Subject: Cobot training platform for our hire fleet

Hello,

We hire out teaching equipment to colleges and company training rooms. We need a bench-top training platform: a six-axis cobot arm, a small belt conveyor with a feeder, a camera that looks down on the belt, and exchangeable exercises stored on the unit. We expect to buy 200 a year. It sits mid-market: price counts, but so does a unit that is back out the next day.

Everything, including the operator's controls, must stand on a 1200 x 800 mm bench and be no taller than 800 mm with the arm parked. Two people carry it, so 45 kg at most, and each carrying point must take 200 N upward. Trainers rearrange the stations between courses.

The arm must carry 0.75 kg at 450 mm from its base axis and repeat within 0.2 mm. Our tools fit ISO 9409-1-31.5-4-M5. Our workpieces are plastic discs, 30 mm across and 12 mm high. The feeder should hold at least ten. The belt needs 300 mm of open length, 30 mm/s or more, and must carry 3 kg.

Hirers are rough. They pull at anything that hangs loose, push the arm by its tool mount (allow 100 N sideways) and lean on the camera support (50 N downward). Trainees stand beside the arm with no fence. An emergency stop must take power from the arm, belt and feeder, and releasing it must not restart anything.

It runs indoors, IP20, from 100 to 240 V AC, at 500 W or less. Our own workshop does the repairs, so a failed joint drive must come out with hand tools.

Regards,
Fleet manager

---

## What rough hire means in numbers

At the 45 kg limit, four grips carry 45 × 9.81 / 4 = 110 N each; the 200 N covers an uneven lift. The arm's worst static case is 0.75 kg with every link level. Its worst abuse is the 100 N push, whose moment grows with reach. Rearranging calls for fixings that can move about the deck, and repair calls for joints that come out whole.

## Placing the stations

The deck is 900 × 600 mm. The arm stands near the rear, the belt runs along the front, and the pallet stand is at the right. The farthest pallet pocket lies 414 mm from the arm's base axis.

Links of 230 and 195 mm, plus 122 mm from joint 4 to the tool axis, give 547 mm. With the tool down on a disc on the belt, joint 4 is 100 mm above the shoulder, so forward reach is √(425² − 100²) + 122 = 535 mm.

| Choice | Taken | Alternative | Why it loses |
|---|---|---|---|
| Deck | Five 30 × 120 T-slot planks, 14 kg | 12 mm tapped plate | 17.5 kg, fixed hole pattern, and a stripped thread is in the plate instead of a nut |
| Joint gear | Strain wave, 100:1 | Planetary | 5 arcminutes of play moves the tool 547 × 0.00145 = 0.8 mm |
| Shoulder gear | Size 17, full length, rated 24 N·m | Flat size 17, rated 16 N·m | The shoulder holds 22 N·m |
| Arm leads and air | Through hollow joints | Along the links | Hirers pull at them |
| Links | Sand castings | Milled from solid | A cutter cannot hollow the upper arm's closed box spine |

## Six joints against their loads

Each joint is a cartridge: frameless motor, reducer with crossed roller bearing, spring-applied brake, two encoders and drive board on one hollow axis. Loads use estimated link masses; motor and brake figures are multiplied by 100, before gear losses.

| Joint | Needed, N·m | Gear rated / peak | Motor | Brake |
|---|---|---|---|---|
| J1 | 8 (1.1 kg·m² to 120°/s in 0.3 s) | 16 / 37 | 30 | 60 |
| J2 | 22 holding, 30 with the same ramp | 24 / 54 | 50 | 60 |
| J3 | 11 holding | 16 / 37 | 30 | 60 |
| J4 | 3 holding | 5 / 11 | 10 | 20 |
| J5 | 1.6 (payload 162 mm off axis, plus tool) | 5 / 11 | 10 | 20 |
| J6 | Near zero, load on its axis | 5 / 11 | 10 | 20 |

After losses I expect about 32 N·m from J2's motor, against 30 needed. That margin is thin, so the ramp is to be tested. Its longer gear and motor go 14 mm deeper into the same seat, so the barrel does not grow.

Six M3 screws on a 73 mm circle hold J2's cartridge. At the gear's 54 N·m peak each passes 54 / (0.0365 × 6) = 247 N by friction; 2 kN preload at 0.15 gives 300 N. Scatter in tightening can use up that fifth, so the least preload has to be worked out. The bearings' tilting moments must still be held against their data sheets.

## Leads kept inside the arm

A wire tube with a 10 mm bore runs through each joint. The first five pass a 48 V twin lead, a signal quad and a 4 mm air tube, plugs included; the sixth passes the tool socket's lead and the air tube. The leads lie free along each link to spread the twist. The air tube comes into the open in a short loop beside the suction tool.

## Belt, feeder and camera

The drive roller turns at 135°/s, or 2.36 rad/s; at the belt's mid-thickness that is 2.36 × 16.25 = 38 mm/s. A 3 kg load at friction 0.4 needs 12 N × 16 mm = 0.2 N·m from a 1 N·m gearmotor.

The magazine bore is 33 mm. A disc's diagonal is √(30² + 12²) = 32.3 mm, so a tilted disc cannot wedge. The push rod gives 20 N, against about 1.2 N of stack weight.

Dowels line up the drive roller's two bearing plates. One bearing is pressed in; the other has 0.6 mm of float for the beam's width tolerance.

The camera hangs on a 20 × 6 mm boom clamped to a 25 mm tube. With 50 N at the tip, the boom sees 50 × 211 × 10 / 2559 = 41 MPa at its screw holes, against a yield of 240, and the pole 50 × 230 / 614 = 19 MPa against 235.

## Making 200 a year

| Pieces | Material | Process | What it asks of the shape |
|---|---|---|---|
| Planks, posts, beam | 6063-T6 | Sawn extrusion | Screws fall on cores or slots |
| Arm links, base shell | A356 | Sand casting, seats milled | 3.6 mm walls, cored hollow |
| Arm covers | ABS | Injection moulding | Draft, and undercuts only at the clips, to keep tools simple |
| Housings, shafts, rollers | 6061-T6; rotor shafts 7075-T6 | Turning | A housing's stator bore and bearing seat are cut in one chucking |
| Guide, drive and arm plates, boom | 6061-T6 | Milling | Flat, two set-ups |
| Bench and sensor brackets, side frames, pump box | Steel DC01 | Laser and bend | Square bends |
| Rack | ABS | Routed, glued | Flat panels |
| Exercise plates | Acetal | Milling | 180 × 120 × 10 mm |
| Handles | Stainless 304 | Rod bending | One radius |

## Bought parts, supply and stop

Motors, reducers, brakes, bearings, pump, valve, gearmotor, sensors, camera, safety relay and supplies are bought. The supplies give 240 W at 48 V and 120 W at 24 V. All joints at rated torque and full speed would deliver 71 × 2.09 = 149 W mechanically, and much more electrically, so the controller plans within 200 W.

Most field cables run in slotted duct and lie open from there to their stations; five straps hold the camera's two to pole and boom, where over half a metre would hang loose. The boom's two are self-adhesive, as its flat sides give a strap little grip. The stop button's two closed contacts hold the safety relay, which cuts motor power, belt and feeder. The brakes then close. Pump and valve are fed ahead of the relay, as a held piece would drop if a stop cut them too; when the mains fail, it still drops, so a valve that keeps the vacuum has to be worked out before release. Restart needs the separate reset.

## Build order and repair

The deck comes first: planks, nuts, then the end strips with their handles already on. The conveyor's belt slides over beam and rollers before the front plates go on. Stations bolt on, then the wired arm, its snap-on covers and the camera stand.

To change a joint, the workshop takes off the covers, draws out the air tube, pulls the plugs, unbolts the next link and removes six screws. The cartridge slides out whole, because two tie screws hold reducer and motor together. For J1 the port panel is first taken off and the base shell lifted off its plate.

## Check against the brief

- **Bench:** met; 1000 mm over the handles, 678 mm from rear brackets to button box.
- **Height:** met; the pole ends at 700 mm.
- **Mass:** not yet shown; the budget is 30 + 7.2 + 1.7 = 38.9 kg, but a piece-by-piece estimate gives 41 kg, and larger gears will add to it. Sum it again with these, and weigh the first unit.
- **Handles, 200 N:** met; 98 MPa at the drilled foot against a yield of 205, and 200 × 46 / (2 × 4) = 1150 N on each M4 screw against a proof load of 5.1 kN.
- **0.75 kg at 450 mm:** met for holding; J2 carries about 22 − 3 × 97 / 122 = 20 N·m there, against 24 rated. J2's ramp is to be tested and the bearings' tilting moments are to be checked. The suction cup supplied lifts only 0.15 kg, ample for the 9 g discs.
- **Repeatability:** to be tested.
- **Tool mount:** met; tools centre in the 20 mm recess, on the dowel or on the 40 mm pilot, which is 6 mm high. A plain 74 mm flange would turn away those that centre from outside.
- **100 N sideways:** missed in the worst poses. At full stretch the tool mount can stand 590 mm from J1's axis, which then sees 59 N·m against its gear's 37 N·m peak, so the limit there is about 63 N. With the arm upright J2 sees 58 N·m against 54. J4's lever reaches 152 mm, or 15 N·m against a peak of 11. With the arm's weight J3 sees √(34.7² + 11²) = 36.4 N·m against 37, too close on estimated masses. Parked, J1 sees 19 N·m, within its peak, but J4 about 10.6, again too close.
- **Feeder:** met; 14 discs fit.
- **Belt:** met; 38 mm/s, 3 kg, about 330 mm open before the measuring wheel.
- **Camera support, 50 N:** boom strength met; clamp slip to be tested.
- **Loose leads:** met along the arm, missed elsewhere; the air loop at the tool, the air tube between pump and arm, the open ends of the arm, pump, tower, camera and conveyor cables and the button cable's run between its glands can still be pulled.
- **Rearranging:** met within the cables' length; stations slide along the deck's slots and step across them by 30 mm.
- **Exercises:** met; the rack stores three plates.
- **Camera view:** to be checked; the lens stands over the belt's front edge, and the boom has to swing about 7° further to centre it.
- **Emergency stop:** met by the circuit for the motors of arm, belt and feeder, while the arm's electronics and the pump stay live; stopping distance to be tested.
- **No fence:** contact force to be tested before trainees stand beside it.
- **Supply:** met; 360 W output, about 400 W drawn at 90% efficiency.
- **IP20:** met; the electrical box's air slots are 3 mm wide, and the deck closes the openings in its floor.
- **Joint exchange:** met with hand tools; whether the unit is back out the next day is to be timed, with a spare cartridge in stock.
- **Price:** not costed; parts and labour at 200 a year must be priced before release.

With trainees beside the arm, I do not accept these weak spots: joints have no hard stops, so software must keep the arm off the deck and itself; and brakes have no hand release.

Next steps, none of them in the model below yet. All four hold up its release:

1. Fit brake releases that work with the mains off, one joint at a time, to free a pinned trainee; how the arm is kept from sinking has to be worked out.
2. Add a monitor, independent of the controller, that opens the safety relay when a joint passes its limit of angle, speed or torque; the contact test sets the last two.
3. Give J1 to J4 larger gears whose peaks cover the 100 N push plus the arm's weight; their seats grow, so mass and J2's load must be summed again.
4. Clamp the air tube between pump and arm, the cables of arm, pump, tower and camera at their ends, those of the conveyor there and along their way, and the buttons' cable between its glands, and guard the air loop. The belt's return run leaves no room for clamps under the beam, so the conveyor cables' route has to be worked out.

design.py (build123d, millimetres) builds the pieces and their assembly, and ends with product, the parts list, where each made piece names the folder of its shop programs. Part 1 of 5:

FILE: design.py
"""Cobot training platform: a six-axis arm, a conveyor with feeder, a camera stand and task plates on a T-slot deck."""

import math
from collections import defaultdict, namedtuple
from functools import cache

from build123d import *


UP, DOWN, RIGHT, LEFT, REAR, FRONT = (0, 0, 1), (0, 0, -1), (1, 0, 0), (-1, 0, 0), (0, 1, 0), (0, -1, 0)
CUT = Mode.SUBTRACT
PITCH = {2: 0.4, 2.5: 0.45, 3: 0.5, 4: 0.7, 5: 0.8, 6: 1, 8: 1, 10: 1, 12: 0.75, 19: 1}
CLEAR = {2.5: 2.9, 3: 3.4, 4: 4.5, 5: 5.5, 6: 6.6}
CAP_HEAD = {2.5: 4.5, 3: 5.5, 4: 7, 5: 8.5, 6: 10}
CLINCH_HOLE, GLAND_D = 4.2, 10
SINK = 2.24  # ISO 10642 head, in diameters
GLUE = 0.04  # play of a bonded seat
FIT = 0.04  # play of a pilot
TIGHT = 0.01  # interference of a bearing ring: k5 on a shaft, M7 in a seat
DOWEL_SEAT, SMALL_DOWEL_SEAT = 4.98, 2.98  # hold a 5 m6 and a 3 m6 pin
DOWEL_PLAY, DOWEL_FLOAT = 0.02, 0.5  # of a pair's second dowel in its slot: across it, and each way along it
LOCK_WASHERS = {3: (3.2, 5.5, 0.45), 4: (4.3, 7, 0.5), 5: (5.3, 9, 0.6)}  # bore, outside, thickness

# Deck
DECK_L, DECK_W, DECK_Z, CELL, STRIP_T = 900, 600, 50, 30, 8
PLANK_CELLS, PLANK_L = 4, DECK_L - 2 * STRIP_T
Profile = namedtuple("Profile", "cell slot void core")
SERIES_30 = Profile(CELL, [(4, 0), (4, 2), (8, 2), (8, 5), (4.2, 9)], [(5.2, 13), (5.2, 9.3), (10.2, 4.2)], 5)
SERIES_20 = Profile(20, [(3, 0), (3, 1.7), (5.4, 1.7), (5.4, 3.3), (2.7, 6)], [(2.9, 8.3), (2.9, 6), (6.1, 2.7)], 4.2)
SLOTS_Y = [CELL * (k + 0.5) - DECK_W / 2 for k in range(DECK_W // CELL)]
HANDLE_D, HANDLE_SPAN, HANDLE_OUT, HANDLE_R, HANDLE_Y, HANDLE_RISE = 8, 100, 46, 12, 224, 7
BRACKET_X, BRACKET_W, BRACKET_T = (-390, 411), 30, 2.5
FOOT_X, FOOT_Y, FOOT_H, FOOT_PLATE_T = 368, 255, 15, 5
DUCT_W, DUCT_H, DUCT_WALL, DUCT_PITCH, DUCT_SLOT, DUCT_OFFSET = 25, 40, 1.5, 10, 4.5, 4.5
DUCT_X, DUCT_Y = (-188.5, 430.5), (-75 - DUCT_OFFSET, 285 - DUCT_OFFSET)
LONG_DUCT, SHORT_DUCT = DUCT_X[1] - DUCT_X[0] - DUCT_W, DUCT_Y[1] - DUCT_Y[0] + DUCT_W
LONG_DUCT_HOLES = [(x, DUCT_OFFSET) for x in (-270, 270)]
SHORT_DUCT_HOLES = [(x - DUCT_OFFSET, 0) for x in (-150, 150)]
CABINET_WAYS = (105, 135, 165, 195, 225, 75)  # deck slots that carry cables from the electrical box to the duct

# Boxes
CABINET_AT, CABINET = (-334, 145), (180, 280, 122)
CABINET_WALL, CABINET_BOSS, CABINET_TOP, CHASSIS_T = 3, 8, 144, 1.5
CABINET_SCREWS = [(x, y - CABINET_AT[1]) for x in (-47, 47) for y in (45, 255)]
RAIL_L, RAIL_H, RAIL_SCREWS = 258, 7.5, [(0, -124), (0, 124)]
RAIL_UNITS = {"Earth block": (113.5, 15, 50, 45), "Breaker": (96.5, 18, 80, 70), "Arm supply": (58, 40, 125, 113), "Field supply": (7, 32, 125, 102),
              "Safety relay": (-30.5, 23, 99, 110), "Relay module": (-63, 40, 80, 60), "Terminal block": (-101, 34, 50, 45)}  # y, width, length, height
TOOLBOX_AT, TOOLBOX, TOOLBOX_SPLIT, TOOLBOX_TRIM = (-338.5, -146.5), (203, 283, 90), 52, 1
BUTTON_BOX_AT, BUTTON_BOX, BUTTON_CAP_T, BUTTON_D = (10, -330), (152, 45, 3), 3, 19
BUTTONS_X, BUTTON_SCREW_X, BUTTON_LEAD_Z = [33 * (k - 1.5) for k in range(4)], 71, 10
TOWER_AT, TOWER_SCREWS = (358, -210), [(x, y) for x in (-25, 25) for y in (-15, 15)]

# Arm plate and air pump
ARM_PLATE_AT, ARM_PLATE, ARM_PLATE_SLOT = (-17.5, 172), (256, 190, 12), (117, 45, 58)  # slot: x, y, length
PUMP_PLATE_AT, PUMP_PLATE, PUMP_PLATE_SLOT_X = (216, 174), (198, 180, 6), 92
PUMP_BOX, PUMP_SHEET = (163, 143, 53), 1.5
PUMP_TRAY_SCREWS = [(x, y) for x in (-66, 66) for y in (-55, 55)]
PUMP_AT, PUMP_SCREWS = (5, -22), [(x, y) for x in (-15, 30) for y in (-23, 23)]
VALVE_AT, VALVE_SCREWS = (-10, 32), [(-25, 0), (25, 0)]
PUMP_COVER_X, PUMP_COVER_Z, PUMP_PORTS, PUMP_PORT_Z = (-62, 62), 12, (32, 47), 20

# Task plates, their stand and their rack
PLATE, PLATE_T, PLATE_R, KNOB_STUD = (180, 120), 10, 5, 10
PLATE_HOLES = [(x, y) for x in (-83, 83) for y in (-52.5, 52.5)]
STAND_AT, STAND_BASE_T, POST_X, POST_H, POST_CELLS, GUIDE_T, GUIDE_PITCH, PIN_D = (321, -2), 6, 80, 90, 5, 12, 40, 7
PIN_COLLAR, PIN_FLATS = (10, 3), 8  # diameter and height
STAND_SCREWS = [(x, y) for x in (-POST_X, POST_X) for y in (-20, 20)]
STAND_DECK_SCREWS = [(x, y - STAND_AT[1]) for x in (-50, 50) for y in (-45, 45)]
RACK_AT, RACK_PITCH, RACK_T, RACK_L, RACK_H, RACK_FLOOR_T = (375.5, 168), 17, 3, 190, 116, 5
RACK_W, RACK_SCREWS = 4 * RACK_PITCH + RACK_T, [(x * RACK_PITCH, y - RACK_AT[1]) for x in (-1.5, 1.5) for y in (105, 225)]
SLEEVE_D, SLEEVE_RIM, SLEEVE_PLAY = 12, (13.8, 0.3), 0.2  # round each of the rack's screws; the rim's diameter and its land

# Conveyor: x as on the deck, y and z from the beam's centre line
CONVEYOR_Y, CONVEYOR_Z, BEAM_X, BEAM_HALF = -150, 172, (-205, 290), CELL
TAIL_X, DRIVE_X, ROLLER_D, ROLLER_L, BELT_W, BELT_T, AXLE_D = -226, 312, 31, 56, 50, 1.5, 8 + TIGHT / 2
ROLLER_SEAT, FLOATING_SEAT = 16 - TIGHT, 16 + TIGHT  # for a 688 bearing; the one in the motor plate slides in by hand
BEARING_FLOAT = 0.6  # room behind the sliding bearing, which takes up the tolerance of the beam's width
BELT_TOP, RIM_D, RIM_Z = ROLLER_D / 2 + BELT_T, 32.4, BELT_W / 2 + 0.2  # low rims on the rollers track the belt
FRAME_X, FRAME_T, FRAME_HALF, LEG_W, FRAME_HOLES, FRAME_FOOT_Y = 4, 2, 160, 40, (109, 131, 153), 45
SIDE_PLATE_T, SIDE_PLATE_HALF, MOTOR_PLATE_T = 10, 18, 8
TAIL_PLATE_X, TAIL_PLATE_HOLES, BED_SCREWS_X = (-250, -157), (-190, -167), (-208, -178)
DRIVE_PLATE_X, MOTOR_PLATE_X, DRIVE_PLATE_HOLES = (230, 326), (176, 328), (242, 268)
BEAM_DOWELS, BEAM_DOWEL_IN, BEAM_DOWEL_ROOM = [(276, 11.5), (236, 11.5)], 4, 4.5  # they line up the drive roller's two bearings: x and z, depth in the beam, depth of the plates' holes
GEARMOTOR_SCREWS, GEARBOX_T, STUB_D, STUB_FLAT = [(DRIVE_X + x, z) for x in (-28, 11) for z in (-13, 12)], 26, 6, 2.5
WHEEL_X, WHEEL_D, WHEEL_W, HUB_D, ENCODER_PCD, ENCODER_BRACKET_T = 260, 60, 11, 46, 30, 2
WHEEL_Z, ENCODER_BRACKET_HOLES = BELT_TOP + WHEEL_D / 2 - 0.3, [(189, -11), (207, -11)]  # the slots in its bracket set the wheel 0.3 into the belt
SENSOR_X, SENSOR_PITCH, SENSOR_OUT, SENSOR_T, SENSOR_SHEET = (FRAME_X - 120, FRAME_X + 142), 25.4, 15, 11, 1.5
MAGAZINE_X, BLOCK, MAGAZINE_D, MAGAZINE_SEAT, MAGAZINE_L = -125, (50, 64, 23), 36, 16, 154
BED_X, BED_HALF, BED_H, BED_FLOOR = -258, BEAM_HALF + SIDE_PLATE_T, 15, 2.5
BLOCK_SCREWS, COVER_SCREWS_X, FEEDER_SCREW_Z, FEEDER_SHEET, FEEDER_H = [(x, y) for x in (-20, 20) for y in (-27, 27)], (-225, -167), 9, 1.5, 34
PUCK_D, PUCK_H, CHUTE_W, STROKE, PUSHER, PUSHER_X = 30, 12, 33, 40, (45, 32.4, 11.7), -147  # the bore is wider than a workpiece's diagonal, so none can wedge
PUSH_ROD_X, PUSH_ROD_SCREWS, PUSH_ROD_Z = (-256, -189), [(-238, -21), (-238, 21), (-196, -21), (-196, 21)], 6
BELT_PUCKS_X, FEEDER_LEAD, SENSOR_WINDOW = (-84, 136), (-215, 21.5), (-12, 6, 3, 10)  # the window: its ends, its sill and its top

# Camera stand
POLE_AT, POLE_D, POLE_WALL, POLE_TOP, POLE_FLANGE, POLE_SOCKET = (-123, -245), 25, 1.5, 700, (60, 6), (34, 56)
POLE_SCREWS, POLE_SPARE_HOLE, POLE_SET_Z = [(-13, 20), (13, 20), (-22, -10), (22, -10)], (0, -24), (24, 44)
BOOM_TURN, BOOM_Z, BOOM_H, BOOM_T, BOOM_END, CLAMP_X, CLAMP_Y, LEVER_X = 19, 578, 20, 6, 230, (-30, 25), (-23, 17), -21
BOOM_SCREWS, BOOM_SLOT, BOOM_SLOT_Z, CLAMP_SLIT = [(x, z) for x in (-15, 19) for z in (-5, 5)], (75, 224), -2, 2
CAMERA_X, CAMERA, CAMERA_SCREWS = 209, 29, (-10, 10)
STRAP_W, STRAP_T, POLE_STRAPS_Z, BOOM_STRAPS_X = 10, 1.2, (115, 275, 435), (50, 150)  # they hold the camera's cables

# Arm: its place, its pose, and the distances between its axes
ARM_AT, TURN, LEAN, RISE = (19, 159), -7.5, 43, 12
J1_SEAM_Z, J2_Z, J2_SEAM, UPPER_ARM, FOREARM, J4_SEAM, J5_SIDE, J5_SEAM, J6_AXIS, J6_SEAM = 126, 76, 62, 230, 195, 5, 47, 63, 59, 56
R_ARM, R_J4, R_J5, R_J6, SEAM, RING_H = 47, 41, 37, 38, 0.5, 6
CAST_WALL, COVER_WALL, COVER_GAP, PANEL_STEP = 3.6, 2.2, 0.3, 0.25
BASE_OFFSET, BASE_L, BASE_W, BASE_H, BASE_PLATE_T, BASE_DRAFT, BASE_EDGE = -32, 200, 136, 62, 6, 1.5, 7
PORT_W, PORT_Y, PORT_H, PORT_WINDOW, PORT_Z, PORT_T, PORT_RIB = 146, 80, 54, (116, 43), 28, 1.5, 7  # the window is open at the rim: its width and its top
PORT_SCREWS = [(BASE_OFFSET + x, PORT_Z + z) for x in (-64, 64) for z in (-12, 12)]
BOSS_R, BOSS_D = 59, 13  # where the bosses stand in the base's round ends, and their size
BASE_SCREW_BOSSES, BASE_DOWEL_BOSSES = [(s, a) for s in (-1, 1) for a in (-60, 0, 60)], [(-1, -30), (1, 30)]  # which end, and the angle
ARM_FOOT_SCREWS = [(BASE_OFFSET + x, y) for x in (-68, 68) for y in (-30, 30)]
ARM_FOOT_DOWELS = [(BASE_OFFSET + x, 0) for x in (-76, 76)]
POWER_BUTTON_X, SERVICE_PORT_X, SERVICE_PORT, FRONT_Z = -58, -12, (30, 10), 27
CONTROLLER_AT, CONTROLLER, CONTROLLER_Z = (BASE_OFFSET, 17), (108, 118), 14  # its sockets stand in the port panel
CONTROLLER_HOLES = [(x, y) for x in (-49, 49) for y in (-54, 34)]
CONTROLLER_PLUGS = {"Power": (-10, -37, 0), "Signal": (5, -46, 0), "Button": (-30, -52, 0), "Service": (18, -52, 0), "Light": (32, -52, 0), "Dump": (-47, -38, -90)}  # x, y, turn
PORTS = {"Power": (-43, 53.9, 13, 14), "Ethernet 1": (-27, 50.8, 17, 15), "Ethernet 2": (-7, 50.8, 17, 15), "Field": (28, 54.4, 44, 11)}  # x and y of the socket, width and height of its window
DUMP_AT, DUMP_SCREWS = (BASE_OFFSET - 69, 0), [(-9.9, -9.15), (9.9, 9.15)]  # the braking resistor
BOARD_T, RING_BOARD_T, RING_LEAD = 1.6, 1, (2.1, 1.4, 2.5)  # the lead's hole: how far outside the reducer, and its size in the board and in the casting
TOOL_D, TOOL_HOUSING_H, TOOL_FLANGE_T, TOOL_PLATE_T, TOOL_RIM_PCD, TOOL_SOCKET_Z = 74, 22, 12, 4, 62, 16
TOOL_PCD, TOOL_RECESS, TOOL_DOWEL, TOOL_PILOT = 31.5, 20, 5, (40, 6)  # ISO 9409-1-31.5-4-M5; the pilot's diameter and height
STEM_D, STEM_L, STEM_PORT_Z, CUP_L, TARGET_AT = 12, 47, 26, 21, (-12, 46)

# Joint cartridges: z runs along the axis toward the driven link, from its rim
Size = namedtuple("Size", "case pcd neck cored output output_pcd screw spigot wave body cap_pcd stator gap brake deeper longer")
LARGE = Size(80, 73, 66, 66, 60, 46, 4, 54, 42, 60, 55, 50, 33, 48, 0, 0)  # flat strain wave size 17, motor 50 x 10
HEAVY = LARGE._replace(deeper=10, longer=4)  # in the same seat: a strain wave size 17 of full length, motor 50 x 14
SMALL = Size(64, 57, 51.5, 48.5, 44, 33, 3, 42, 30, 50, 44, 38, 27, 37, 0, 0)  # flat strain wave size 11, motor 38 x 10; the neck is bored
OUTPUT_Z, WEB_Z, CASE_Z, SEAT_Z, SEAT_RING_Z, SPIGOT_Z, TIE_HEAD_Z = 6, 12, -16, -20, -31, -18, -3.5
BEARING_BORE, SEAL_SQUEEZE, OUTPUT_FLOOR_Z = 17, 0.2, -5.5
SHAFT_D, SHAFT_BORE, SHAFT_Z, SHAFT_FLAT, ROTOR_BORE, WAVE_Z = BEARING_BORE + TIGHT, 13, (-16, -68.6), 7.8, 19.5, (-7, -15)
BEARING_D, BEARING_W, FRONT_BEARING_Z, REAR_BEARING_Z = 26, 5, -28, -49
HUB_SEAL, NOSE_SEAL, SEAL_Z, TUBE_BUSH = (20, 26, 4), (15, 21, 3), -22, (14, 6)  # a lip seal runs on each end of the wave generator: bore, outside, width
FRONT_SEAT, REAR_SEAT = BEARING_D - TIGHT, BEARING_D + GLUE  # the front bearing is pressed in; the rear one is bonded where its wave spring sets it
STATOR_Z, ROTOR_Z, HOUSING_Z, CAP_Z, BRAKE_L, BRAKE_EAR_T, LEAD_SLOT = (-31, -41), (-30.5, -41.5), -46, -51, 14, 2, 4
BOARD_Z, BOARD_D, BOARD_HOLE, BOARD_PCD, BOARD_NOTCH, TUBE_D, TUBE_BORE, TUBE_HEAD = -74, 50, 13.2, 43, (7, 21.5), 12, 10, (16, 1.5)
MOTOR_RING, OUTPUT_RING = (36, 30.6, 1.6, -67), (29.6, 15.4, 1.4, -70.4)  # encoder rings: outside, bore, distance from the board, z of the set screw
DRIVE_PLUGS = {"Power in": (-17.8, 4.6, -90), "Signal in": (-19.2, -4.9, -90), "Power out": (-0.5, 18.2, 0), "Signal out": (-9.9, -9.9, 135), "Motor": (1.5, -13.9, 0), "Brake": (10.5, -15.5, 0)}  # x, y, turn
TOOL_PLUGS = {"Signal": DRIVE_PLUGS["Signal out"], "Tool": (4, 17, 0), "Light": (4, 18, 180), "Guide": (-18, 0, 90)}  # the first two on its underside
TOOL_BOARD_GAP, PLUG_H, RATIO = 14, 1.5, 100  # the leads leave the flat plugs at this height
SPACERS = {"Board spacer": (2.5, CAP_Z - BRAKE_EAR_T - BOARD_Z, 6), "Tool board spacer": (2.5, TOOL_BOARD_GAP, 6), "Controller spacer": (3, CONTROLLER_Z - BASE_PLATE_T, 5)}  # thread, height, stud

# Sections of the links. Each row: inner point x, z, outer point x, z, half width, fullness, and how far out the widest line lies if not midway. z is the axis of the joint that carries the link.
PAST = 4  # the lofts run on past the faces that are machined
SHOULDER_ROWS = [(47, -PAST, -47, -PAST, 47, 2), (47, 8, -47.5, 30, 47.2, 2), (47, 19, -48.5, 66, 47.5, 2), (47.5, 24.5, -45, 98, 47.5, 2.1), (49, 27.5, -34, 115, 47.5, 2.15),
                 (52, 28.7, -14, 122.5, 47.5, 2.1), (56, 29, 22, 123, 47.2, 2), (J2_SEAM + PAST, 29, J2_SEAM + PAST, 123, 47, 2)]
UPPER_ARM_ROWS = [(47, -PAST, -47, -PAST, 47, 2, 0.5), (47, 5, -46.6, 25, 46.7, 2, 0.48), (48, 13, -45.5, 53, 46.2, 2, 0.44), (52, 20, -38, 77, 45.4, 2.1, 0.37), (58, 24, -16, 91, 44, 2.2, 0.31), (65, 26, 18, 93, 42, 2.3, 0.28),
                  (75, 27, 55, 88, 38, 2.5, 0.26), (95, 27, 95, 81, 34, 2.6, 0.27), (130, 27, 130, 77, 33, 2.6, 0.29), (155, 27, 175, 81, 37, 2.5, 0.29), (165, 26, 212, 90, 42, 2.3, 0.29), (172, 24, 246, 90, 44, 2.2, 0.31),
                  (178, 20, 268, 77, 45.4, 2.1, 0.37), (182, 13, 275.5, 53, 46.2, 2, 0.44), (183, 5, 276.6, 25, 46.7, 2, 0.48), (183, -PAST, 277, -PAST, 47, 2, 0.5)]
FOREARM_ROWS = [(47, -PAST, -47, -PAST, 47, 2, 0.5), (47, 9, -46.5, 30, 46.7, 2, 0.5), (47, 22, -45.4, 62, 46.2, 2, 0.48), (50, 32, -37, 88, 45.3, 2.1, 0.42), (56, 38, -15, 101, 43.6, 2.2, 0.35), (63, 40, 18, 102, 40, 2.3, 0.3),
                (72, 41, 52, 98, 35, 2.5, 0.3), (88, 41, 85, 95, 31, 2.6, 0.31), (112, 41, 115, 94, 30, 2.6, 0.33), (132, 41, 148, 97, 32, 2.5, 0.33), (140, 41, 178, 102, 36, 2.3, 0.3), (146, 39, 208, 104, 38.5, 2.2, 0.3),
                (151, 34, 227, 92, 39.6, 2.1, 0.33), (154, 26, 234.4, 66, 40.3, 2, 0.39), (154, 14, 235.5, 34, 40.7, 2, 0.46), (154, J4_SEAM - PAST, 236, J4_SEAM - PAST, 41, 2, 0.5)]
WRIST_ROWS = [(41, -PAST, -41, -PAST, 41, 2), (41, 0.5, -41, 22, 40.7, 2), (41.5, 4, -39.5, 46, 40, 2), (43, 7, -35, 67, 39.5, 2.1), (45, 9, -25, 80, 39, 2.15),
              (49, 10, -6, 84.5, 38, 2.1), (55, 10, 26, 84.5, 37.3, 2), (J5_SEAM + PAST, 10, J5_SEAM + PAST, 84, 37, 2)]
HEAD_NECK = [(R_J5, -PAST), (R_J5, 18), (29.5, J6_AXIS)]  # radius, z
HEAD_TOP, HEAD_EDGE, HEAD_TAPER, HEAD_CAP_D, HEAD_BUTTON_Z = -74, 6, (21, 1.1), 60, 10  # the taper: where it starts, and what it takes off the radius

# Each link: the joint that carries it and the one that it holds; the border of its white cover (x, z, radius); the way that this comes off, in degrees from +z toward -x;
# its clips (x, z, y of the lug); its vented ends (x, way, z); the step round the cover's outer panel
Link = namedtuple("Link", "rows carried holds seat radius border pull clips vents panel")
SHOULDER = Link(SHOULDER_ROWS, LARGE, LARGE, Plane((J2_SEAM + SEAM, 0, J2_Z), DOWN, RIGHT), R_ARM,
                [(-64, 20, 0), (1, 20, 10), (1, 84, 10), (29, 84, 10), (29, 138, 0), (-64, 138, 0)], 45, [(4, 81, 39)], [],
                [(-64, 46, 0), (-22, 46, 10), (-22, 106, 12), (12, 106, 6), (12, 138, 0), (-64, 138, 0)])
UPPER = Link(UPPER_ARM_ROWS, LARGE, LARGE, Plane((UPPER_ARM, 0, -SEAM), RIGHT, DOWN), R_ARM,
             [(-62, 16, 0), (-2, 16, 12), (8, 49, 16), (115, 45, 300), (224, 49, 16), (234, 22, 12), (292, 22, 0), (292, 108, 0), (-62, 108, 0)], 0, [(50, 47.5, 32), (115, 45, 25), (180, 47.5, 31.5)], [(0, -1, 66), (UPPER_ARM, 1, 66)],
             [(-62, 55, 0), (2, 55, 20), (26, 70, 40), (115, 64, 300), (204, 69, 40), (228, 55, 20), (292, 55, 0), (292, 108, 0), (-62, 108, 0)])
FORE = Link(FOREARM_ROWS, LARGE, SMALL, Plane((FOREARM, 0, J4_SEAM - SEAM), RIGHT, DOWN), R_J4,
            [(-62, 21, 0), (-13, 21, 8), (-6, 60, 24), (182, 66, 18), (188, 27, 8), (251, 27, 0), (251, 119, 0), (-62, 119, 0)], 0, [(45, 61.5, 30.5), (100, 63, 23.5), (150, 65, 26.5)], [(FOREARM, 1, 82)],
            [(-62, 70, 0), (4, 70, 20), (28, 85, 40), (110, 82, 300), (176, 85, 30), (196, 71, 16), (251, 71, 0), (251, 119, 0), (-62, 119, 0)])
WRIST = Link(WRIST_ROWS, SMALL, SMALL, Plane((J5_SEAM + SEAM, 0, J5_SIDE), DOWN, RIGHT), R_J5,
             [(-56, 17, 0), (1, 17, 7), (1, 52, 8), (30, 52, 7), (30, 100, 0), (-56, 100, 0)], 45, [(3.5, 49.5, 31)], [],
             [(-56, 34, 0), (-18, 34, 8), (-18, 70, 10), (16, 70, 5), (16, 100, 0), (-56, 100, 0)])
HEAD = Link(None, SMALL, SMALL, Plane((J6_SEAM + SEAM, 0, J6_AXIS), DOWN, RIGHT), R_J6,
            [(-89, 8, 0), (-58, 8, 0), (-58, 41, 5), (18, 45, 8), (18, 112, 0), (-89, 112, 0)], 90, [], [], [(-89, -4, 0), (-6, -4, 0), (-6, 112, 0), (-89, 112, 0)])
SPINE_X, SPINE_HALF, SPINE_TOP = (28, 197), 18, 56  # a closed box along the upper arm carries its twist
# A cover's ribs lie against lugs; their barbs catch under these, and let go when its sides are squeezed. One core forms lugs and rim, so they agree within 0.2, which the sides take up.
RIB_T, RIB_W, RIB_H, BARB, LUG_W, LUG, NOTCH = 1.4, 4, 45, 0.8, 8, (1.5, 6.4), (0, -6.6, -1)  # the notch: how far its floor stands off the lug, and its two ends
# The head's cover slides over six lips. Ramps on the front three click into a groove in its skirt, and let go at a firm pull.
HEAD_LIPS, LIP_PLAY = [(6, 26, (-105, 0, 105)), (-62, -53, (145, 180, 215))], 0.4  # from x to x, and their angles from the top
HEAD_GROOVE, HEAD_CATCH, HEAD_RAMPS = (9, 13, 0.7), 0.5, (25, 35)  # the groove's ends and depth; how deep the ramps catch; their slopes on and off


# ---------------------------------------------------------------- features

def polar(pcd, count, start=0):
    return [(pcd / 2 * math.cos(math.radians(start + 360 * k / count)), pcd / 2 * math.sin(math.radians(start + 360 * k / count))) for k in range(count)]


def level(points, z):
    return [(x, y, z) for x, y in points]


def shifted(points, by):
    return [(x + by[0], y + by[1]) for x, y in points]


def outline(points):
    """A face through corners (x, y) or (x, y, radius)."""
    face = Face(Wire.make_polygon([p[:2] for p in points]))
    for x, y, radius in (p for p in points if len(p) > 2 and p[2]):
        face = face.fillet_2d(radius, [face.vertices().sort_by_distance((x, y, 0))[0]])
    return face if face.normal_at().Z > 0 else -face


def oblong(x0, x1, y0, y1, r=0):
    return outline([(x0, y0, r), (x1, y0, r), (x1, y1, r), (x0, y1, r)])


def disc(d, at=(0, 0)):
    return Face(Wire.make_circle(d / 2, Plane((*at, 0))))


def slot(a, b, width):
    """A slot between the centres a and b."""
    a, b = Vector(*a), Vector(*b)
    along = (b - a).normalized() * width / 2
    side = Vector(-along.Y, along.X)
    return Face(Wire([Edge.make_line(a - side, b - side), Edge.make_three_point_arc(b - side, b + along, b + side), Edge.make_line(b + side, a + side), Edge.make_three_point_arc(a + side, a - along, a - side)]))


def dowel_slot(dowels, d):
    """The slot for the second of two dowels. It points at the first, and takes up the scatter of their distance."""
    first, second = map(Vector, dowels)
    run = (second - first).normalized() * DOWEL_FLOAT
    return slot(second - run, second + run, d + DOWEL_PLAY)


def hexagon(across):
    return outline(polar(across / math.cos(math.pi / 6), 6))


def pad(faces, z0, z1, mode=Mode.ADD, on=Plane.XY):
    """Extrudes sketch faces on a plane, from z0 to z1 along its normal."""
    extrude([on.offset(z0).from_local_coords(f) for f in (faces if isinstance(faces, list) else [faces])], z1 - z0, dir=on.z_dir, mode=mode)


def block(x0, x1, y0, y1, z0, z1, r=0, mode=Mode.ADD):
    pad(oblong(x0, x1, y0, y1, r), z0, z1, mode)


def slab(length, width, z0, z1, r=0, mode=Mode.ADD):
    block(-length / 2, length / 2, -width / 2, width / 2, z0, z1, r, mode)


def turned(profile, mode=Mode.ADD, on=Plane.XY):
    """Revolves a profile of (diameter, z) or (diameter, z, corner radius) about the plane's normal."""
    face = Plane.XZ.from_local_coords(outline([(p[0] / 2, *p[1:]) for p in profile]))
    revolve(on.from_local_coords(face), Axis(on.origin, on.z_dir), mode=mode)


def ring(outside, bore, z0, z1, mode=Mode.ADD, on=Plane.XY):
    turned([(bore, z0), (outside, z0), (outside, z1), (bore, z1)], mode, on)


def holes(points, way, d, depth, kind="drill", head=None, sink=None):
    """Holes from points along way. kind: drill, ream, tap (blind, its core hole runs three pitches on) or "tap through". head: a counterbore's diameter and depth; sink: a countersink's diameter."""
    profile = [(0, 0)]
    if head:
        profile += [(head[0], 0), (head[0], head[1]), (d, head[1])]
    else:
        profile += [(sink, 0), (d, (sink - d) / 2)] if sink else [(d, 0)]
    profile += [(d, depth)]
    if kind == "tap":
        profile += [(d - PITCH[d], depth), (d - PITCH[d], depth + 3 * PITCH[d])]
    profile += [(0, profile[-1][1])]
    tool = Solid.revolve(Face(Wire.make_polygon([(w / 2, 0, z) for w, z in profile])), 360, Axis.Z)
    add([tool.moved(Location(Plane(p, z_dir=way))) for p in points], mode=CUT)


def sunk(points, way, m, depth):
    holes(points, way, CLEAR[m], depth, sink=SINK * m)


def deduction(t):
    """What a square bend of inside radius t takes from the sum of its outside lengths."""
    return 4 * t - math.pi / 2 * 1.38 * t


def sheet(flat, t, bends=()):
    """Sheet from its flat. Each bend (way, outside) folds up square all that lies toward way, its outer face at that distance."""
    allowance, far = 4 * t - deduction(t), 1000
    base = [flat]
    for way, outside in bends:
        at = Plane((0, 0, 0), way, UP)
        start = outside - 2 * t
        zone = lambda a, b: at.from_local_coords(oblong(a, b, -far, far))
        base = [f for face in base for f in face.cut(zone(start, far)).faces()]
        hinge = Axis(at.from_local_coords((start, 0, 2 * t)), -at.y_dir)
        for strip in flat.intersect(zone(start, start + allowance)).faces():
            span = at.to_local_coords(strip).bounding_box()
            edge = Wire.make_polygon([at.from_local_coords((start, y, z)) for y, z in ((span.min.Y, 0), (span.max.Y, 0), (span.max.Y, t), (span.min.Y, t))])
            add(Solid.revolve(Face(edge), 90, hinge))
        for flange in flat.intersect(zone(start + allowance, far)).faces():
            add(Solid.extrude(flange, (0, 0, t)).translate(Vector(way) * -allowance).rotate(hinge, 90))
    pad(base, 0, t)


def pierced(face, *openings):
    return face.cut(*openings).faces()[0]


def slot_profile(series, cells):
    """Outline and hollows of a T-slot extrusion that lies flat, so many cells wide."""
    half, centres = series.cell / 2, [series.cell * (k - (cells - 1) / 2) for k in range(cells)]
    groove = [(-w, d) for w, d in series.slot] + series.slot[::-1]
    side = [(c + w, d - half) for c in centres for w, d in groove] + [(cells * half, -half)] + [(cells * half - d, w) for w, d in groove] + [(cells * half, half)]
    quarter = series.void + [(w, -h) for w, h in series.void[::-1]]
    voids = [[(c + half + w, h) for w, h in quarter + [(-w, -h) for w, h in quarter]] for c in centres[:-1]]
    return side + [(-x, -y) for x, y in side], voids, centres


def extrusion(series, cells, length):
    """A T-slot extrusion along x, centred on the origin."""
    rim, voids, centres = slot_profile(series, cells)
    pad(pierced(outline(rim), *map(outline, voids), *(disc(series.core, (c, 0)) for c in centres)), -length / 2, length / 2, on=Plane.YZ)
    return centres


ACROSS = Plane.XZ  # sketches in x and z; its normal points to the front


# ---------------------------------------------------------------- standard parts

@cache
def make_screw(standard, m, length):
    socket = {2: 1.5, 2.5: 2, 3: 2.5, 4: 3, 5: 4, 6: 5}[m]
    tip = [(m, 0.12 * m - length), (0.76 * m, -length), (0, -length)]
    with BuildPart() as part:
        if standard == "ISO4762":
            turned([(0, m), (CAP_HEAD[m] - 0.2 * m, m), (CAP_HEAD[m], 0.9 * m), (CAP_HEAD[m], 0), (m, 0), *tip])
            pad(hexagon(socket), 0.45 * m, m, CUT)
        elif standard == "ISO7380":
            turned([(0, 0.55 * m), (0.9 * m, 0.55 * m), (1.7 * m, 0.22 * m), (1.9 * m, 0.08 * m), (1.9 * m, 0), (m, 0), *tip])
            pad(hexagon(0.62 * m), 0.2 * m, m, CUT)
        elif standard == "ISO10642":
            turned([(0, 0), (SINK * m, 0), (m, -0.62 * m), *tip])
            pad(hexagon(0.62 * m), -0.38 * m, 0, CUT)
        else:
            turned([(0, 0), (m, 0), *tip])
            pad(hexagon(0.5 * m), -0.45 * m, 0, CUT)
    return part.part


@cache
def make_lock_washer(m):
    """Conical and serrated on both faces; drawn flat, as tightened"""
    bore, outside, t = LOCK_WASHERS[m]
    with BuildPart() as part:
        ring(outside, bore, 0, t)
    return part.part


@cache
def make_dowel(d, length):
    with BuildPart() as part:
        turned([(0, 0), (0.8 * d, 0), (d, 0.1 * d), (d, length - 0.1 * d), (0.8 * d, length), (0, length)])
    return part.part


@cache
def make_race(outside, bore):
    """One ring of a 6803 or 688 ball bearing."""
    with BuildPart() as part:
        ring(outside, bore, 0, BEARING_W)
    return part.part


@cache
def make_slot_nut():
    """It slides or rolls into its slot, and its sprung ball keeps it where it is put. Its origin lies in the face of the extrusion."""
    with BuildPart() as part:
        half = [(3.8, -0.5), (3.8, -2), (6.2, -2), (6.2, -4.6), (3.6, -7.2)]
        pad(outline(half + [(-y, z) for y, z in half[::-1]]), -6, 10, on=Plane.YZ)
        with Locations((6.5, 0, 2 - SERIES_30.slot[-1][1])):
            Sphere(2)
        holes([(0, 0, 0)], DOWN, 5, 8, "tap through")
    return part.part


@cache
def make_panel_nut(m):
    with BuildPart() as part:
        pad(pierced(hexagon(m + 3), disc(m)), -2.5, 0)
    return part.part


@cache
def make_clinch_nut():
    with BuildPart() as part:
        turned([(3, -0.9), (CLINCH_HOLE, -0.9), (CLINCH_HOLE, 0), (6.3, 0), (6.3, 1.5), (3, 1.5)])
    return part.part


@cache
def make_cable_gland():
    with BuildPart() as part:
        pad(hexagon(13), 0, 3)
        pad(hexagon(13), 6, 13)
        turned([(0, -6), (GLAND_D, -6), (GLAND_D, 13), (13, 13), (12, 18, 3), (0, 18)])
        turned([(0, -6), (6.5, -6), (6.5, 8), (4, 10), (4, 18), (0, 18)], CUT)
    return part.part


@cache
def make_push_button(m, length):
    with BuildPart() as part:
        turned([(0, 1.8), (m - 3.5, 1.8), (m - 3.5, 1), (m - 2.5, 1), (m - 2.5, 2), (m + 1, 2), (m + 3, 0.6), (m + 3, 0), (m, 0), (m, -0.6 * length), (m - 3, -0.6 * length), (m - 3, -length), (0, -length)])
    return part.part


@cache
def make_spacer(m, height, stud):
    """A hexagon spacer with a stud below and a thread above."""
    with BuildPart() as part:
        pad(hexagon(m + 1.8), 0, height)
        ring(m, 0, -stud, 0)
        holes([(0, 0, height)], DOWN, m, 6, "tap through")
    return part.part


@cache
def make_grommet(hole, wall, bore):
    with BuildPart() as part:
        turned([(bore, 1.2), (hole + 3, 1.2), (hole + 3, 0), (hole, 0), (hole, -wall), (hole + 2, -wall), (hole + 1, -wall - 1.2), (bore, -wall - 1.2)])
    return part.part


# ---------------------------------------------------------------- deck

@cache
def make_deck_plank():
    with BuildPart() as part:
        cores = extrusion(SERIES_30, PLANK_CELLS, PLANK_L)
        for end in (-1, 1):
            holes([(end * PLANK_L / 2, y, 0) for y in cores], (-end, 0, 0), 6, 15, "tap")
    return part.part


HANDLE_HOLES = [(s * HANDLE_Y + e * HANDLE_SPAN / 2, HANDLE_RISE) for s in (-1, 1) for e in (-1, 1)]


@cache
def make_end_strip():
    with BuildPart() as part:
        slab(DECK_W, CELL, 0, STRIP_T)
        sunk([(x, 0, STRIP_T) for x in SLOTS_Y], DOWN, 6, STRIP_T)
        sunk(level(HANDLE_HOLES, 0), UP, 4, STRIP_T)
    return part.part


@cache
def make_handle():
    half = HANDLE_SPAN / 2
    with BuildPart() as part:
        with BuildLine(Plane.XZ) as path:
            FilletPolyline((-half, 0), (-half, HANDLE_OUT), (half, HANDLE_OUT), (half, 0), radius=HANDLE_R)
        sweep(disc(HANDLE_D, (-half, 0)), path.line)
        holes([(-half, 0, 0), (half, 0, 0)], UP, 4, 10, "tap")
    return part.part


@cache
def make_bench_bracket():
    up = lambda z: z - deduction(BRACKET_T)
    with BuildPart() as part:
        flat = oblong(-BRACKET_W / 2, BRACKET_W / 2, -25, up(DECK_Z - 2), 2)
        sheet(pierced(flat, disc(6.6, (0, -15)), slot((0, up(17)), (0, up(38)), 6)), BRACKET_T, [(REAR, 0)])
    return part.part


@cache
def make_foot_plate():
    with BuildPart() as part:
        sheet(pierced(oblong(-25, 25, -42, 42, 3), disc(CLEAR[5], (0, -CELL)), disc(CLEAR[5], (0, CELL))), FOOT_PLATE_T)
        holes([(0, 0, FOOT_PLATE_T)], DOWN, 5, FOOT_PLATE_T, "tap through")
    return part.part


@cache
def make_rubber_foot():
    with BuildPart() as part:
        turned([(12, 0), (26, 0, 2), (32, FOOT_H), (CLEAR[5], FOOT_H), (CLEAR[5], FOOT_H - 7), (12, FOOT_H - 7)])
    return part.part


def duct_slots(length):
    count = int(length / DUCT_PITCH) - 1
    return [DUCT_PITCH * (k - (count - 1) / 2) for k in range(count)]


@cache
def make_duct(length):
    """Slotted wiring duct along x. The short ones have fingers broken out where the long ones meet them."""
    out, neck = DUCT_W / 2, DUCT_W / 2 - 1.8
    half = [(out, 0), (out, 33), (neck, 34), (neck, 36), (neck + 0.6, 36), (neck, 38.5), (neck - 1.2, 38.5), (neck - 1.2, 33), (out - DUCT_WALL, 32), (out - DUCT_WALL, DUCT_WALL)]
    with BuildPart() as part:
        pad(outline(half + [(-y, z) for y, z in half[::-1]]), -length / 2, length / 2, on=Plane.YZ)
        pad([oblong(x - DUCT_SLOT / 2, x + DUCT_SLOT / 2, 6, 31) for x in duct_slots(length)], -DUCT_W, DUCT_W, CUT, ACROSS)
        if length == SHORT_DUCT:
            pad([oblong(e * 162.25, e * 187.75, DUCT_WALL, 31) for e in (-1, 1)], 0, DUCT_W, CUT, ACROSS)
            pad([slot((y - sum(DUCT_Y) / 2, -6), (y - sum(DUCT_Y) / 2, 6), 8) for y in CABINET_WAYS], 0, DUCT_WALL, CUT)
        holes(level(SHORT_DUCT_HOLES + [(-x, y) for x, y in SHORT_DUCT_HOLES] if length == SHORT_DUCT else LONG_DUCT_HOLES, DUCT_WALL), DOWN, CLEAR[5], DUCT_WALL)
    return part.part


@cache
def make_duct_lid(length):
    out, neck = DUCT_W / 2, DUCT_W / 2 - 1.8
    half = [(out, DUCT_H), (out, 34.5), (neck + 0.7, 34.5), (neck + 0.1, 36), (neck + 0.8, 36), (neck + 0.8, 38.5)]
    with BuildPart() as part:
        pad(outline(half + [(-y, z) for y, z in half[::-1]]), -length / 2, length / 2, on=Plane.YZ)
    return part.part


# ---------------------------------------------------------------- electrical box, toolbox, button box and tower

INLET_X, INLET_Z, INLET, BUTTON_LEAD = 62, 60, (28, 48), (73, 22)
DECK_EARTH, EARTH_LUG_T = (-70, CABINET_SCREWS[1][1]), 0.8
LID_SKIRT, LID_FIXINGS_X, LID_TONGUE, LID_SCREW_Z = 11, (-68, 68), (20, 3), CABINET[2] - 5.5  # two tongues at the front and two screws at the rear
FAN_AT, FAN, FAN_PITCH = (34, 60), (80, 15), 71.5  # in the left wall, in line with the supplies' air channels: y and z, side and depth
FAN_HOLES = [(i * FAN_PITCH / 2, j * FAN_PITCH / 2) for i in (-1, 1) for j in (-1, 1)]


@cache
def make_electrical_box():
    length, width, height = CABINET
    wide, high = LID_TONGUE
    grille = [slot((y, -reach), (y, reach), 3) for y in range(-33, 34, 6) for reach in [round(math.sqrt(37 ** 2 - y ** 2))]]
    with BuildPart() as part:
        slab(length, width, 0, height, 6)
        slab(length - 2 * CABINET_WALL, width - 2 * CABINET_WALL, CABINET_WALL, height, 3, CUT)
        pad([oblong(x - wide / 2 - 0.5, x + wide / 2 + 0.5, height - LID_SKIRT - 0.4, height - LID_SKIRT + high + 0.2) for x in LID_FIXINGS_X], width / 2 - CABINET_WALL, width / 2, CUT, ACROSS)
        pad([oblong(x - 6, x + 6, width / 2 - 14, width / 2 - 1, 2) for x in LID_FIXINGS_X], height - LID_SKIRT - 1, height)
        holes([(x, width / 2, LID_SCREW_Z) for x in LID_FIXINGS_X], FRONT, 4, 13, "tap through")
        pad([disc(14, p) for p in CABINET_SCREWS], CABINET_WALL, CABINET_BOSS)
        holes(level(CABINET_SCREWS, CABINET_BOSS), DOWN, CLEAR[5], CABINET_BOSS)
        pad([slot((62, y - CABINET_AT[1]), (82, y - CABINET_AT[1]), 8) for y in CABINET_WAYS] + [slot(DECK_EARTH, shifted([DECK_EARTH], (0, -22))[0], 16)], 0, CABINET_WALL, CUT)
        pad([oblong(INLET_X - INLET[0] / 2, INLET_X + INLET[0] / 2, INLET_Z - INLET[1] / 2, INLET_Z + INLET[1] / 2), disc(GLAND_D + 0.3, BUTTON_LEAD), *(slot((x, 25), (x, 100), 3) for x in range(-40, 39, 6))], -width / 2, -width / 2 + CABINET_WALL, CUT, ACROSS)  # inlet and air outlet
        pad(grille + [disc(CLEAR[4], p) for p in FAN_HOLES], 0, CABINET_WALL, CUT, Plane((-length / 2, *FAN_AT), REAR, RIGHT))
    return part.part


@cache
def make_electrical_lid():
    length, width, height = CABINET
    (wide, high), rim = LID_TONGUE, height - LID_SKIRT
    with BuildPart() as part:
        slab(length + 4, width + 4, height, CABINET_TOP, 7)
        fillet(part.edges().group_by(Axis.Z)[-1], 2)
        slab(length + 10, width + 10, rim, height + 5, 8)
        slab(length + 0.4, width + 0.4, rim, height, 6, CUT)
        slab(length - 2, width - 2, height, CABINET_TOP - CABINET_WALL, 5, CUT)
        pad([oblong(x - wide / 2, x + wide / 2, -width / 2 - 1, 2.6 - width / 2) for x in LID_FIXINGS_X], rim, rim + high)
        holes([(x, width / 2 + 5, LID_SCREW_Z) for x in LID_FIXINGS_X], FRONT, CLEAR[4], 5)
    return part.part


@cache
def make_fan():
    """It blows toward +z."""
    side, depth = FAN
    with BuildPart() as part:
        pad(pierced(oblong(-side / 2, side / 2, -side / 2, side / 2, 4), disc(side - 3), *(disc(CLEAR[4], p) for p in FAN_HOLES)), 0, depth)
        ring(32, 0, 1.5, depth)
        pad([oblong(14, side / 2 - 1, -1.5, 1.5).rotate(Axis.Z, 90 * k) for k in range(4)], depth - 2, depth)
        for k in range(7):
            pad(slot((-5, -4), (5, 4), 1), 14, side / 2 - 3.5, on=Plane((0, 0, 7), REAR, RIGHT).rotated((0, 0, 360 * k / 7)))
    return part.part


@cache
def make_nut():
    with BuildPart() as part:
        pad(pierced(hexagon(7), disc(4)), 0, 3.2)
    return part.part


@cache
def make_chassis_plate():
    with BuildPart() as part:
        sheet(pierced(oblong(-55, 55, -130, 130, 4), *(disc(CLEAR[5], p) for p in CABINET_SCREWS), *(disc(CLINCH_HOLE, p) for p in RAIL_SCREWS)), CHASSIS_T)
    return part.part


@cache
def make_earth_lug(m):
    with BuildPart() as part:
        pad(pierced(slot((0, 0), (0, -2 * m), 2 * m + 1), disc(m + 0.2)), 0, EARTH_LUG_T)
        ring(4.4, 2.2, m + 4, m + 12, on=Plane((0, 0, 2.2), z_dir=FRONT))
    return part.part

@cache
def make_rail():
    """Top-hat rail, EN 60715, 35 x 7.5."""
    half = [(13.5, 0), (13.5, RAIL_H - 1), (17.5, RAIL_H - 1), (17.5, RAIL_H), (12.5, RAIL_H), (12.5, 1)]
    with BuildPart() as part:
        pad(outline(half + [(-x, z) for x, z in half[::-1]]), -RAIL_L / 2, RAIL_L / 2, on=ACROSS)
        holes(level(RAIL_SCREWS, 1), DOWN, CLEAR[3], 1)
    return part.part


def terminal_pitch(name):
    return min(7, 0.3 * RAIL_UNITS[name][1])


@cache
def make_rail_unit(name):
    """A unit that clips on the rail, with a terminal shoulder at each end."""
    _, width, length, height = RAIL_UNITS[name]
    half = [(17.6, RAIL_H), (17.6, RAIL_H - 1), (16.9, RAIL_H - 1), (17.9, 4), (19, 4), (19, 18), (20.5, 18), (20.5, 4), (length / 2, 4), (length / 2, height - 14), (length / 2 - 12, height - 14), (length / 2 - 12, height)]
    with BuildPart() as part:
        pad(outline(half + [(-x, z) for x, z in half[::-1]]), -width / 2, width / 2, on=ACROSS)
        pad([disc(3.6, (s * (length / 2 - 6), k * terminal_pitch(name))) for s in (-1, 1) for k in (-1, 0, 1)], height - 17, height - 14, CUT)
    return part.part


@cache
def make_mains_inlet():
    with BuildPart() as part:
        slab(INLET[0] + 4, INLET[1] + 4, 0, 2, 2)
        slab(*INLET, -20, 0)
        pad([outline([(s * 13, -CABINET_WALL), (s * 14.6, -CABINET_WALL), (s * 13, -9)]) for s in (-1, 1)], -8, 8, on=ACROSS)
        block(-12, 12, -21, -3, -14, 2, 3, CUT)
        block(-9, 9, 8, 20, 2, 5, 1)
    return part.part


@cache
def make_inlet_boot():
    """It is stretched over the back of the inlet, and shrouds the tabs and their receptacles."""
    with BuildPart() as part:
        slab(INLET[0] + 2, INLET[1] + 2, -43, -11, 1)
        slab(INLET[0] - 0.2, INLET[1] - 0.2, -42, -11, mode=CUT)
        pad(disc(12), -43, -42, CUT)
    return part.part


@cache
def make_toolbox_half(height):
    """Tray or lid of the aluminium case: panels in a frame of angle strips."""
    length, width, _ = TOOLBOX
    with BuildPart() as part:
        slab(length, width, TOOLBOX_TRIM, height)
        for plane, span, depth in ((ACROSS, length, width), (Plane.YZ, width, length)):
            for s in (-1, 1):
                pad(oblong(12 - span / 2, span / 2 - 12, 11, height - 9), s * depth / 2, s * (depth / 2 - 0.8), CUT, plane)
        slab(length - 20, width - 20, TOOLBOX_TRIM, TOOLBOX_TRIM + 0.8, mode=CUT)
        slab(length - 8, width - 8, 5, height, mode=CUT)
        chamfer(part.faces().sort_by(Axis.Z)[-1].outer_wire().edges(), 0.6)
    return part.part


@cache
def make_toolbox_corner():
    """Its origin is the corner of the case, which lies toward +x, +y and +z."""
    t, arm = TOOLBOX_TRIM, 26
    with BuildPart() as part:
        pad(outline([(-t, -t, 2), (arm, -t), (arm, 12, 3), (12, 12), (12, arm, 3), (-t, arm)]), -t, 11)
        block(0, arm, 0, arm, 0, 11, mode=CUT)
        ring(5, 0, t, t + 0.8, on=Plane((17, 0, 5), z_dir=FRONT))
        ring(5, 0, t, t + 0.8, on=Plane((0, 17, 5), z_dir=LEFT))
    return part.part


@cache
def make_toolbox_latch():
    with BuildPart() as part:
        slab(22, 17, 0, 1.5, 2)
        block(-7, 7, -19, 6, 1.5, 6, 3)
        block(-4, 4, -4, 3, 4, 6, 1, CUT)
    return part.part


@cache
def make_toolbox_handle():
    with BuildPart() as part:
        with BuildLine(Plane.XY.offset(6)) as path:
            FilletPolyline((-45, 0), (-45, -30), (45, -30), (45, 0), radius=16)
        sweep(Plane((-45, 0, 6), z_dir=FRONT).from_local_coords(disc(7)), path.line)
        pad([oblong(x - 8, x + 8, -7, 7, 3) for x in (-45, 45)], 0, 11)
    return part.part


@cache
def make_toolbox_foam():
    length, width, _ = TOOLBOX
    with BuildPart() as part:
        slab(length - 8, width - 8, 5, 45)
        pad([oblong(x - 38, x + 38, y - 36, y + 36, 8) for x in (-45, 45) for y in (-88, 0, 88)], 15, 45, CUT)
    return part.part


@cache
def make_button_tube():
    length, side, wall = BUTTON_BOX
    with BuildPart() as part:
        pad(pierced(oblong(-side / 2, side / 2, 0, side, wall + 1), oblong(wall - side / 2, side / 2 - wall, wall, side - wall, 1)), -length / 2, length / 2, on=Plane.YZ)
        holes([(x, 0, side) for x in BUTTONS_X], DOWN, BUTTON_D, wall, "tap through")
        holes([(s * BUTTON_SCREW_X, side / 2, side / 2) for s in (-1, 1)], FRONT, CLEAR[3], wall)
        holes([(0, side / 2, BUTTON_LEAD_Z)], FRONT, GLAND_D, wall, "tap through")
    return part.part


@cache
def make_button_cap():
    """Its origin lies on the end of the tube; the ear points to +x."""
    _, side, wall = BUTTON_BOX
    plug = side / 2 - wall - 0.2
    with BuildPart() as part:
        pad(oblong(-side / 2, side / 2, 0, side, wall + 1), 0, BUTTON_CAP_T, on=Plane.YZ)
        pad(pierced(oblong(-plug, plug, side / 2 - plug, side / 2 + plug, 1.5), oblong(6 - plug, plug - 6, side / 2 - plug + 2, side / 2 + plug - 2, 2)), -10, 0, on=Plane.YZ)
        pad(outline([(1, -side / 2 + 1), (17, -side / 2 + 1, 4), (17, side / 2 - 1, 4), (1, side / 2 - 1)]), 0, 3)
        pad(slot((11, 0), (20, 0), 5.5), 0, 3, CUT)
        pad(disc(14, (0, side / 2)), BUTTON_CAP_T - 0.8, BUTTON_CAP_T, CUT, Plane.YZ)
        for s in (-1, 1):
            holes([(BUTTON_SCREW_X - BUTTON_BOX[0] / 2, s * plug, side / 2)], (0, -s, 0), 2.3, 6)
    return part.part


@cache
def make_tapping_screw():
    with BuildPart() as part:
        turned([(0, 2.2), (3, 2.2), (5.6, 1.2), (5.6, 0), (2.9, 0), (2.9, -8), (1, -9.5), (0, -9.5)])
        pad([oblong(-1.4, 1.4, -0.35, 0.35)], 1, 2.2, CUT)
        pad([oblong(-0.35, 0.35, -1.4, 1.4)], 1, 2.2, CUT)
    return part.part


@cache
def make_stop_button():
    with BuildPart() as part:
        turned([(0, 28), (20, 28), (38, 26, 2), (38, 21), (20, 18), (20, 14), (26, 13), (26, 0), (BUTTON_D, 0), (BUTTON_D, -16), (16, -16), (16, -28), (0, -28)])
    return part.part


@cache
def make_tower_foot():
    with BuildPart() as part:
        slab(70, 70, 0, 9, 10)
        fillet(part.edges().group_by(Axis.Z)[-1], 3)
        pad([oblong(i * 16, i * 40, j * 21, j * 40, 2) for i in (-1, 1) for j in (-1, 1)], 5, 9, CUT)
        slab(22, 22, 9, 40, 6)
        for plane in (ACROSS, Plane.YZ):
            pad(outline([(-19, 9), (19, 9), (11, 20), (-11, 20)]), -1.5, 1.5, on=plane)
        turned([(0, -14), (6, -14), (6, -13), (9, -13), (9, -14), (34, -14, 1.5), (34, 14, 1.5), (9, 14), (9, 13), (6, 13), (6, 14), (0, 14)], on=Plane((0, 0, 40), z_dir=RIGHT))
        turned([(0, 45), (25, 45), (23, 78), (20, 78), (20, 68), (0, 68)])
        holes(level(TOWER_SCREWS, 9), DOWN, CLEAR[5], 9, head=(9.6, 5))
        holes(level([(x, y) for x in (-24, 24) for y in (-27, 27)], 9), DOWN, 4.5, 9)
        ring(8, 0, 0, 78, CUT)
        pad(outline([(-4, 0), (35, 0), (35, 5), (16, 5), (10, 16), (-4, 16)]), -2.5, 2.5, CUT, Plane.YZ)  # cable way
    return part.part


@cache
def make_tower_stem():
    with BuildPart() as part:
        ring(20, 15, 68, 128)
    return part.part


@cache
def make_tower_body():
    with BuildPart() as part:
        turned([(0, 128), (20, 128), (20, 118), (31, 118, 3), (40, 146, 90), (43, 173), (33, 173), (33, 165), (0, 165)])
    return part.part


@cache
def make_tower_lens():
    with BuildPart() as part:
        turned([(0, 165), (33, 165), (33, 173), (39, 173), (39, 250, 4), (0, 250)])
    return part.part


# ---------------------------------------------------------------- arm plate and air pump

def on_arm_plate(points):
    return shifted(points, (ARM_AT[0] - ARM_PLATE_AT[0], ARM_AT[1] - ARM_PLATE_AT[1]))


@cache
def make_arm_plate():
    length, width, t = ARM_PLATE
    x, y, run = ARM_PLATE_SLOT
    corners = [(i, j) for i in (-1, 1) for j in (-1, 1)]
    with BuildPart() as part:
        slab(length, width, 0, t, 3)
        pad([slot((i * x, j * y - run / 2 + 5), (i * x, j * y + run / 2 - 5), 9.5) for i, j in corners], t / 2, t, CUT)
        pad([slot((i * x, j * y - run / 2 + 5), (i * x, j * y + run / 2 - 5), CLEAR[5]) for i, j in corners], 0, t, CUT)
        pad([oblong(i * 8, i * 56, j * 8, j * 84, 10) for i, j in corners] + [oblong(i * 86, i * 104, -62, 62, 8.5) for i in (-1, 1)], 0, 8, CUT)
        holes([(i * x, j * 85, t) for i, j in corners], DOWN, 6, t)
        holes([(i * 103, j * 80, t) for i, j in corners], DOWN, 5, t, "tap through")
        holes(level(on_arm_plate(ARM_FOOT_SCREWS), t), DOWN, CLEAR[6], t)
        holes(level(on_arm_plate(ARM_FOOT_SCREWS), 0), UP, 11, 6, "spot face")
        holes(level(on_arm_plate(ARM_FOOT_DOWELS[:1]), t), DOWN, 5, t, "ream")
        pad(dowel_slot(on_arm_plate(ARM_FOOT_DOWELS), 5), t - 5, t, CUT)
    return part.part


@cache
def make_pump_plate():
    length, width, t = PUMP_PLATE
    slots = [slot((s * PUMP_PLATE_SLOT_X, -42), (s * PUMP_PLATE_SLOT_X, 42), 6) for s in (-1, 1)] + [slot((-42, s * 81), (42, s * 81), 6) for s in (-1, 1)]
    with BuildPart() as part:
        sheet(pierced(oblong(-length / 2, length / 2, -width / 2, width / 2, 3), *slots, oblong(-56, 56, 42, 66, 6), oblong(-56, 56, -68, -53, 6)), t)
        holes(level(PUMP_TRAY_SCREWS + shifted(PUMP_SCREWS, PUMP_AT) + shifted(VALVE_SCREWS, VALVE_AT), t), DOWN, 3, t, "tap through")
        holes([(i * x, j * y, t) for i in (-1, 1) for j in (-1, 1) for x, y in ((89, 66), (76, 80))], DOWN, 4, t, "tap through")
    return part.part


@cache
def make_pump_tray():
    t = PUMP_SHEET
    a, b, less = PUMP_BOX[0] / 2, PUMP_BOX[1] / 2 - t, deduction(t)
    wall, lip, x, y = a + PUMP_BOX[2] - t - less, b + 19 - less, a - 2 * t - 1.5, b - 2 * t - 1.5
    quarter = [(wall, y, 1), (x, y), (x, lip, 2)]
    half = [(u, -v, *r) for u, v, *r in quarter[::-1]] + quarter
    fixings = PUMP_TRAY_SCREWS + shifted(PUMP_SCREWS, PUMP_AT) + shifted(VALVE_SCREWS, VALVE_AT)
    with BuildPart() as part:
        flat = outline(half + [(-u, -v, *r) for u, v, *r in half])
        nuts = [disc(CLINCH_HOLE, (u, s * (b + PUMP_COVER_Z - less))) for u in PUMP_COVER_X for s in (-1, 1)]
        sheet(pierced(flat, *nuts, *(disc(CLEAR[3], p) for p in fixings), *(disc(8, (-(a + PUMP_PORT_Z - less), v)) for v in PUMP_PORTS)), t, [(REAR, b), (FRONT, b), (RIGHT, a), (LEFT, a)])
    return part.part


@cache
def make_pump_cover():
    """Lies on its top, as it is bent."""
    t = PUMP_SHEET
    a, b, height = PUMP_BOX[0] / 2, PUMP_BOX[1] / 2, PUMP_BOX[2]
    side = lambda z: b + height - z - deduction(t)
    with BuildPart() as part:
        vents = [slot((x, s * side(z)), (x + 20, s * side(z)), 3) for s in (-1, 1) for x in (-10, 18) for z in (24, 31, 38)]
        screws = [disc(CLEAR[3], (x, s * side(PUMP_COVER_Z))) for x in PUMP_COVER_X for s in (-1, 1)]
        sheet(pierced(oblong(-a, a, -side(0.5), side(0.5), 1), *vents, *screws), t, [(REAR, b), (FRONT, b)])
    return part.part


@cache
def make_air_pump():
    with BuildPart() as part:
        block(-22, 37, -28, 28, 0, 3, 4)
        block(-45, -12, -18, 18, 3, 42, 4)
        ring(36, 0, -12, 48, on=Plane((0, 0, 20.5), z_dir=RIGHT))
        pad([disc(8, (y, 32)) for y in (-8, 8)], -52, -45, on=Plane.YZ)  # push-in ports for 4 mm tube
        holes(level(PUMP_SCREWS, 3), DOWN, CLEAR[3], 3)
    return part.part


@cache
def make_air_valve():
    with BuildPart() as part:
        slab(60, 16, 0, 3, 2)
        block(-19, 2, -8, 8, 3, 28, 1)
        block(2, 19, -7, 7, 3, 24, 3)
        pad([disc(7.5, (y, z)) for y in (-4, 4) for z in (12, 21)], -21, -19, on=Plane.YZ)  # suction, delivery, arm and open air
        holes(level(VALVE_SCREWS, 3), DOWN, CLEAR[3], 3)
    return part.part


# ---------------------------------------------------------------- task plates, stand and rack

def task_plate():
    slab(*PLATE, 0, PLATE_T, PLATE_R)
    holes(level(PLATE_HOLES, PLATE_T), DOWN, PIN_D + 0.5, PLATE_T)
    holes([(0, PLATE[1] / 2, PLATE_T / 2)], FRONT, 4, KNOB_STUD + 2, "tap")


def engrave(paths):
    """Lines 1 wide and 0.3 deep, each cut from the whole of a ring-shaped or slot-shaped face."""
    for face in paths:
        pad(face, PLATE_T - 0.3, PLATE_T, CUT)


def band(face):
    rim = face.outer_wire()
    return Face(rim.offset_2d(0.55), [rim.offset_2d(-0.55)])


def crosses():
    return [slot((x - i, y - j), (x + i, y + j), 1.1) for x in (-70, 70) for y in (-52, 52) for i, j in ((4, 0), (0, 4))]
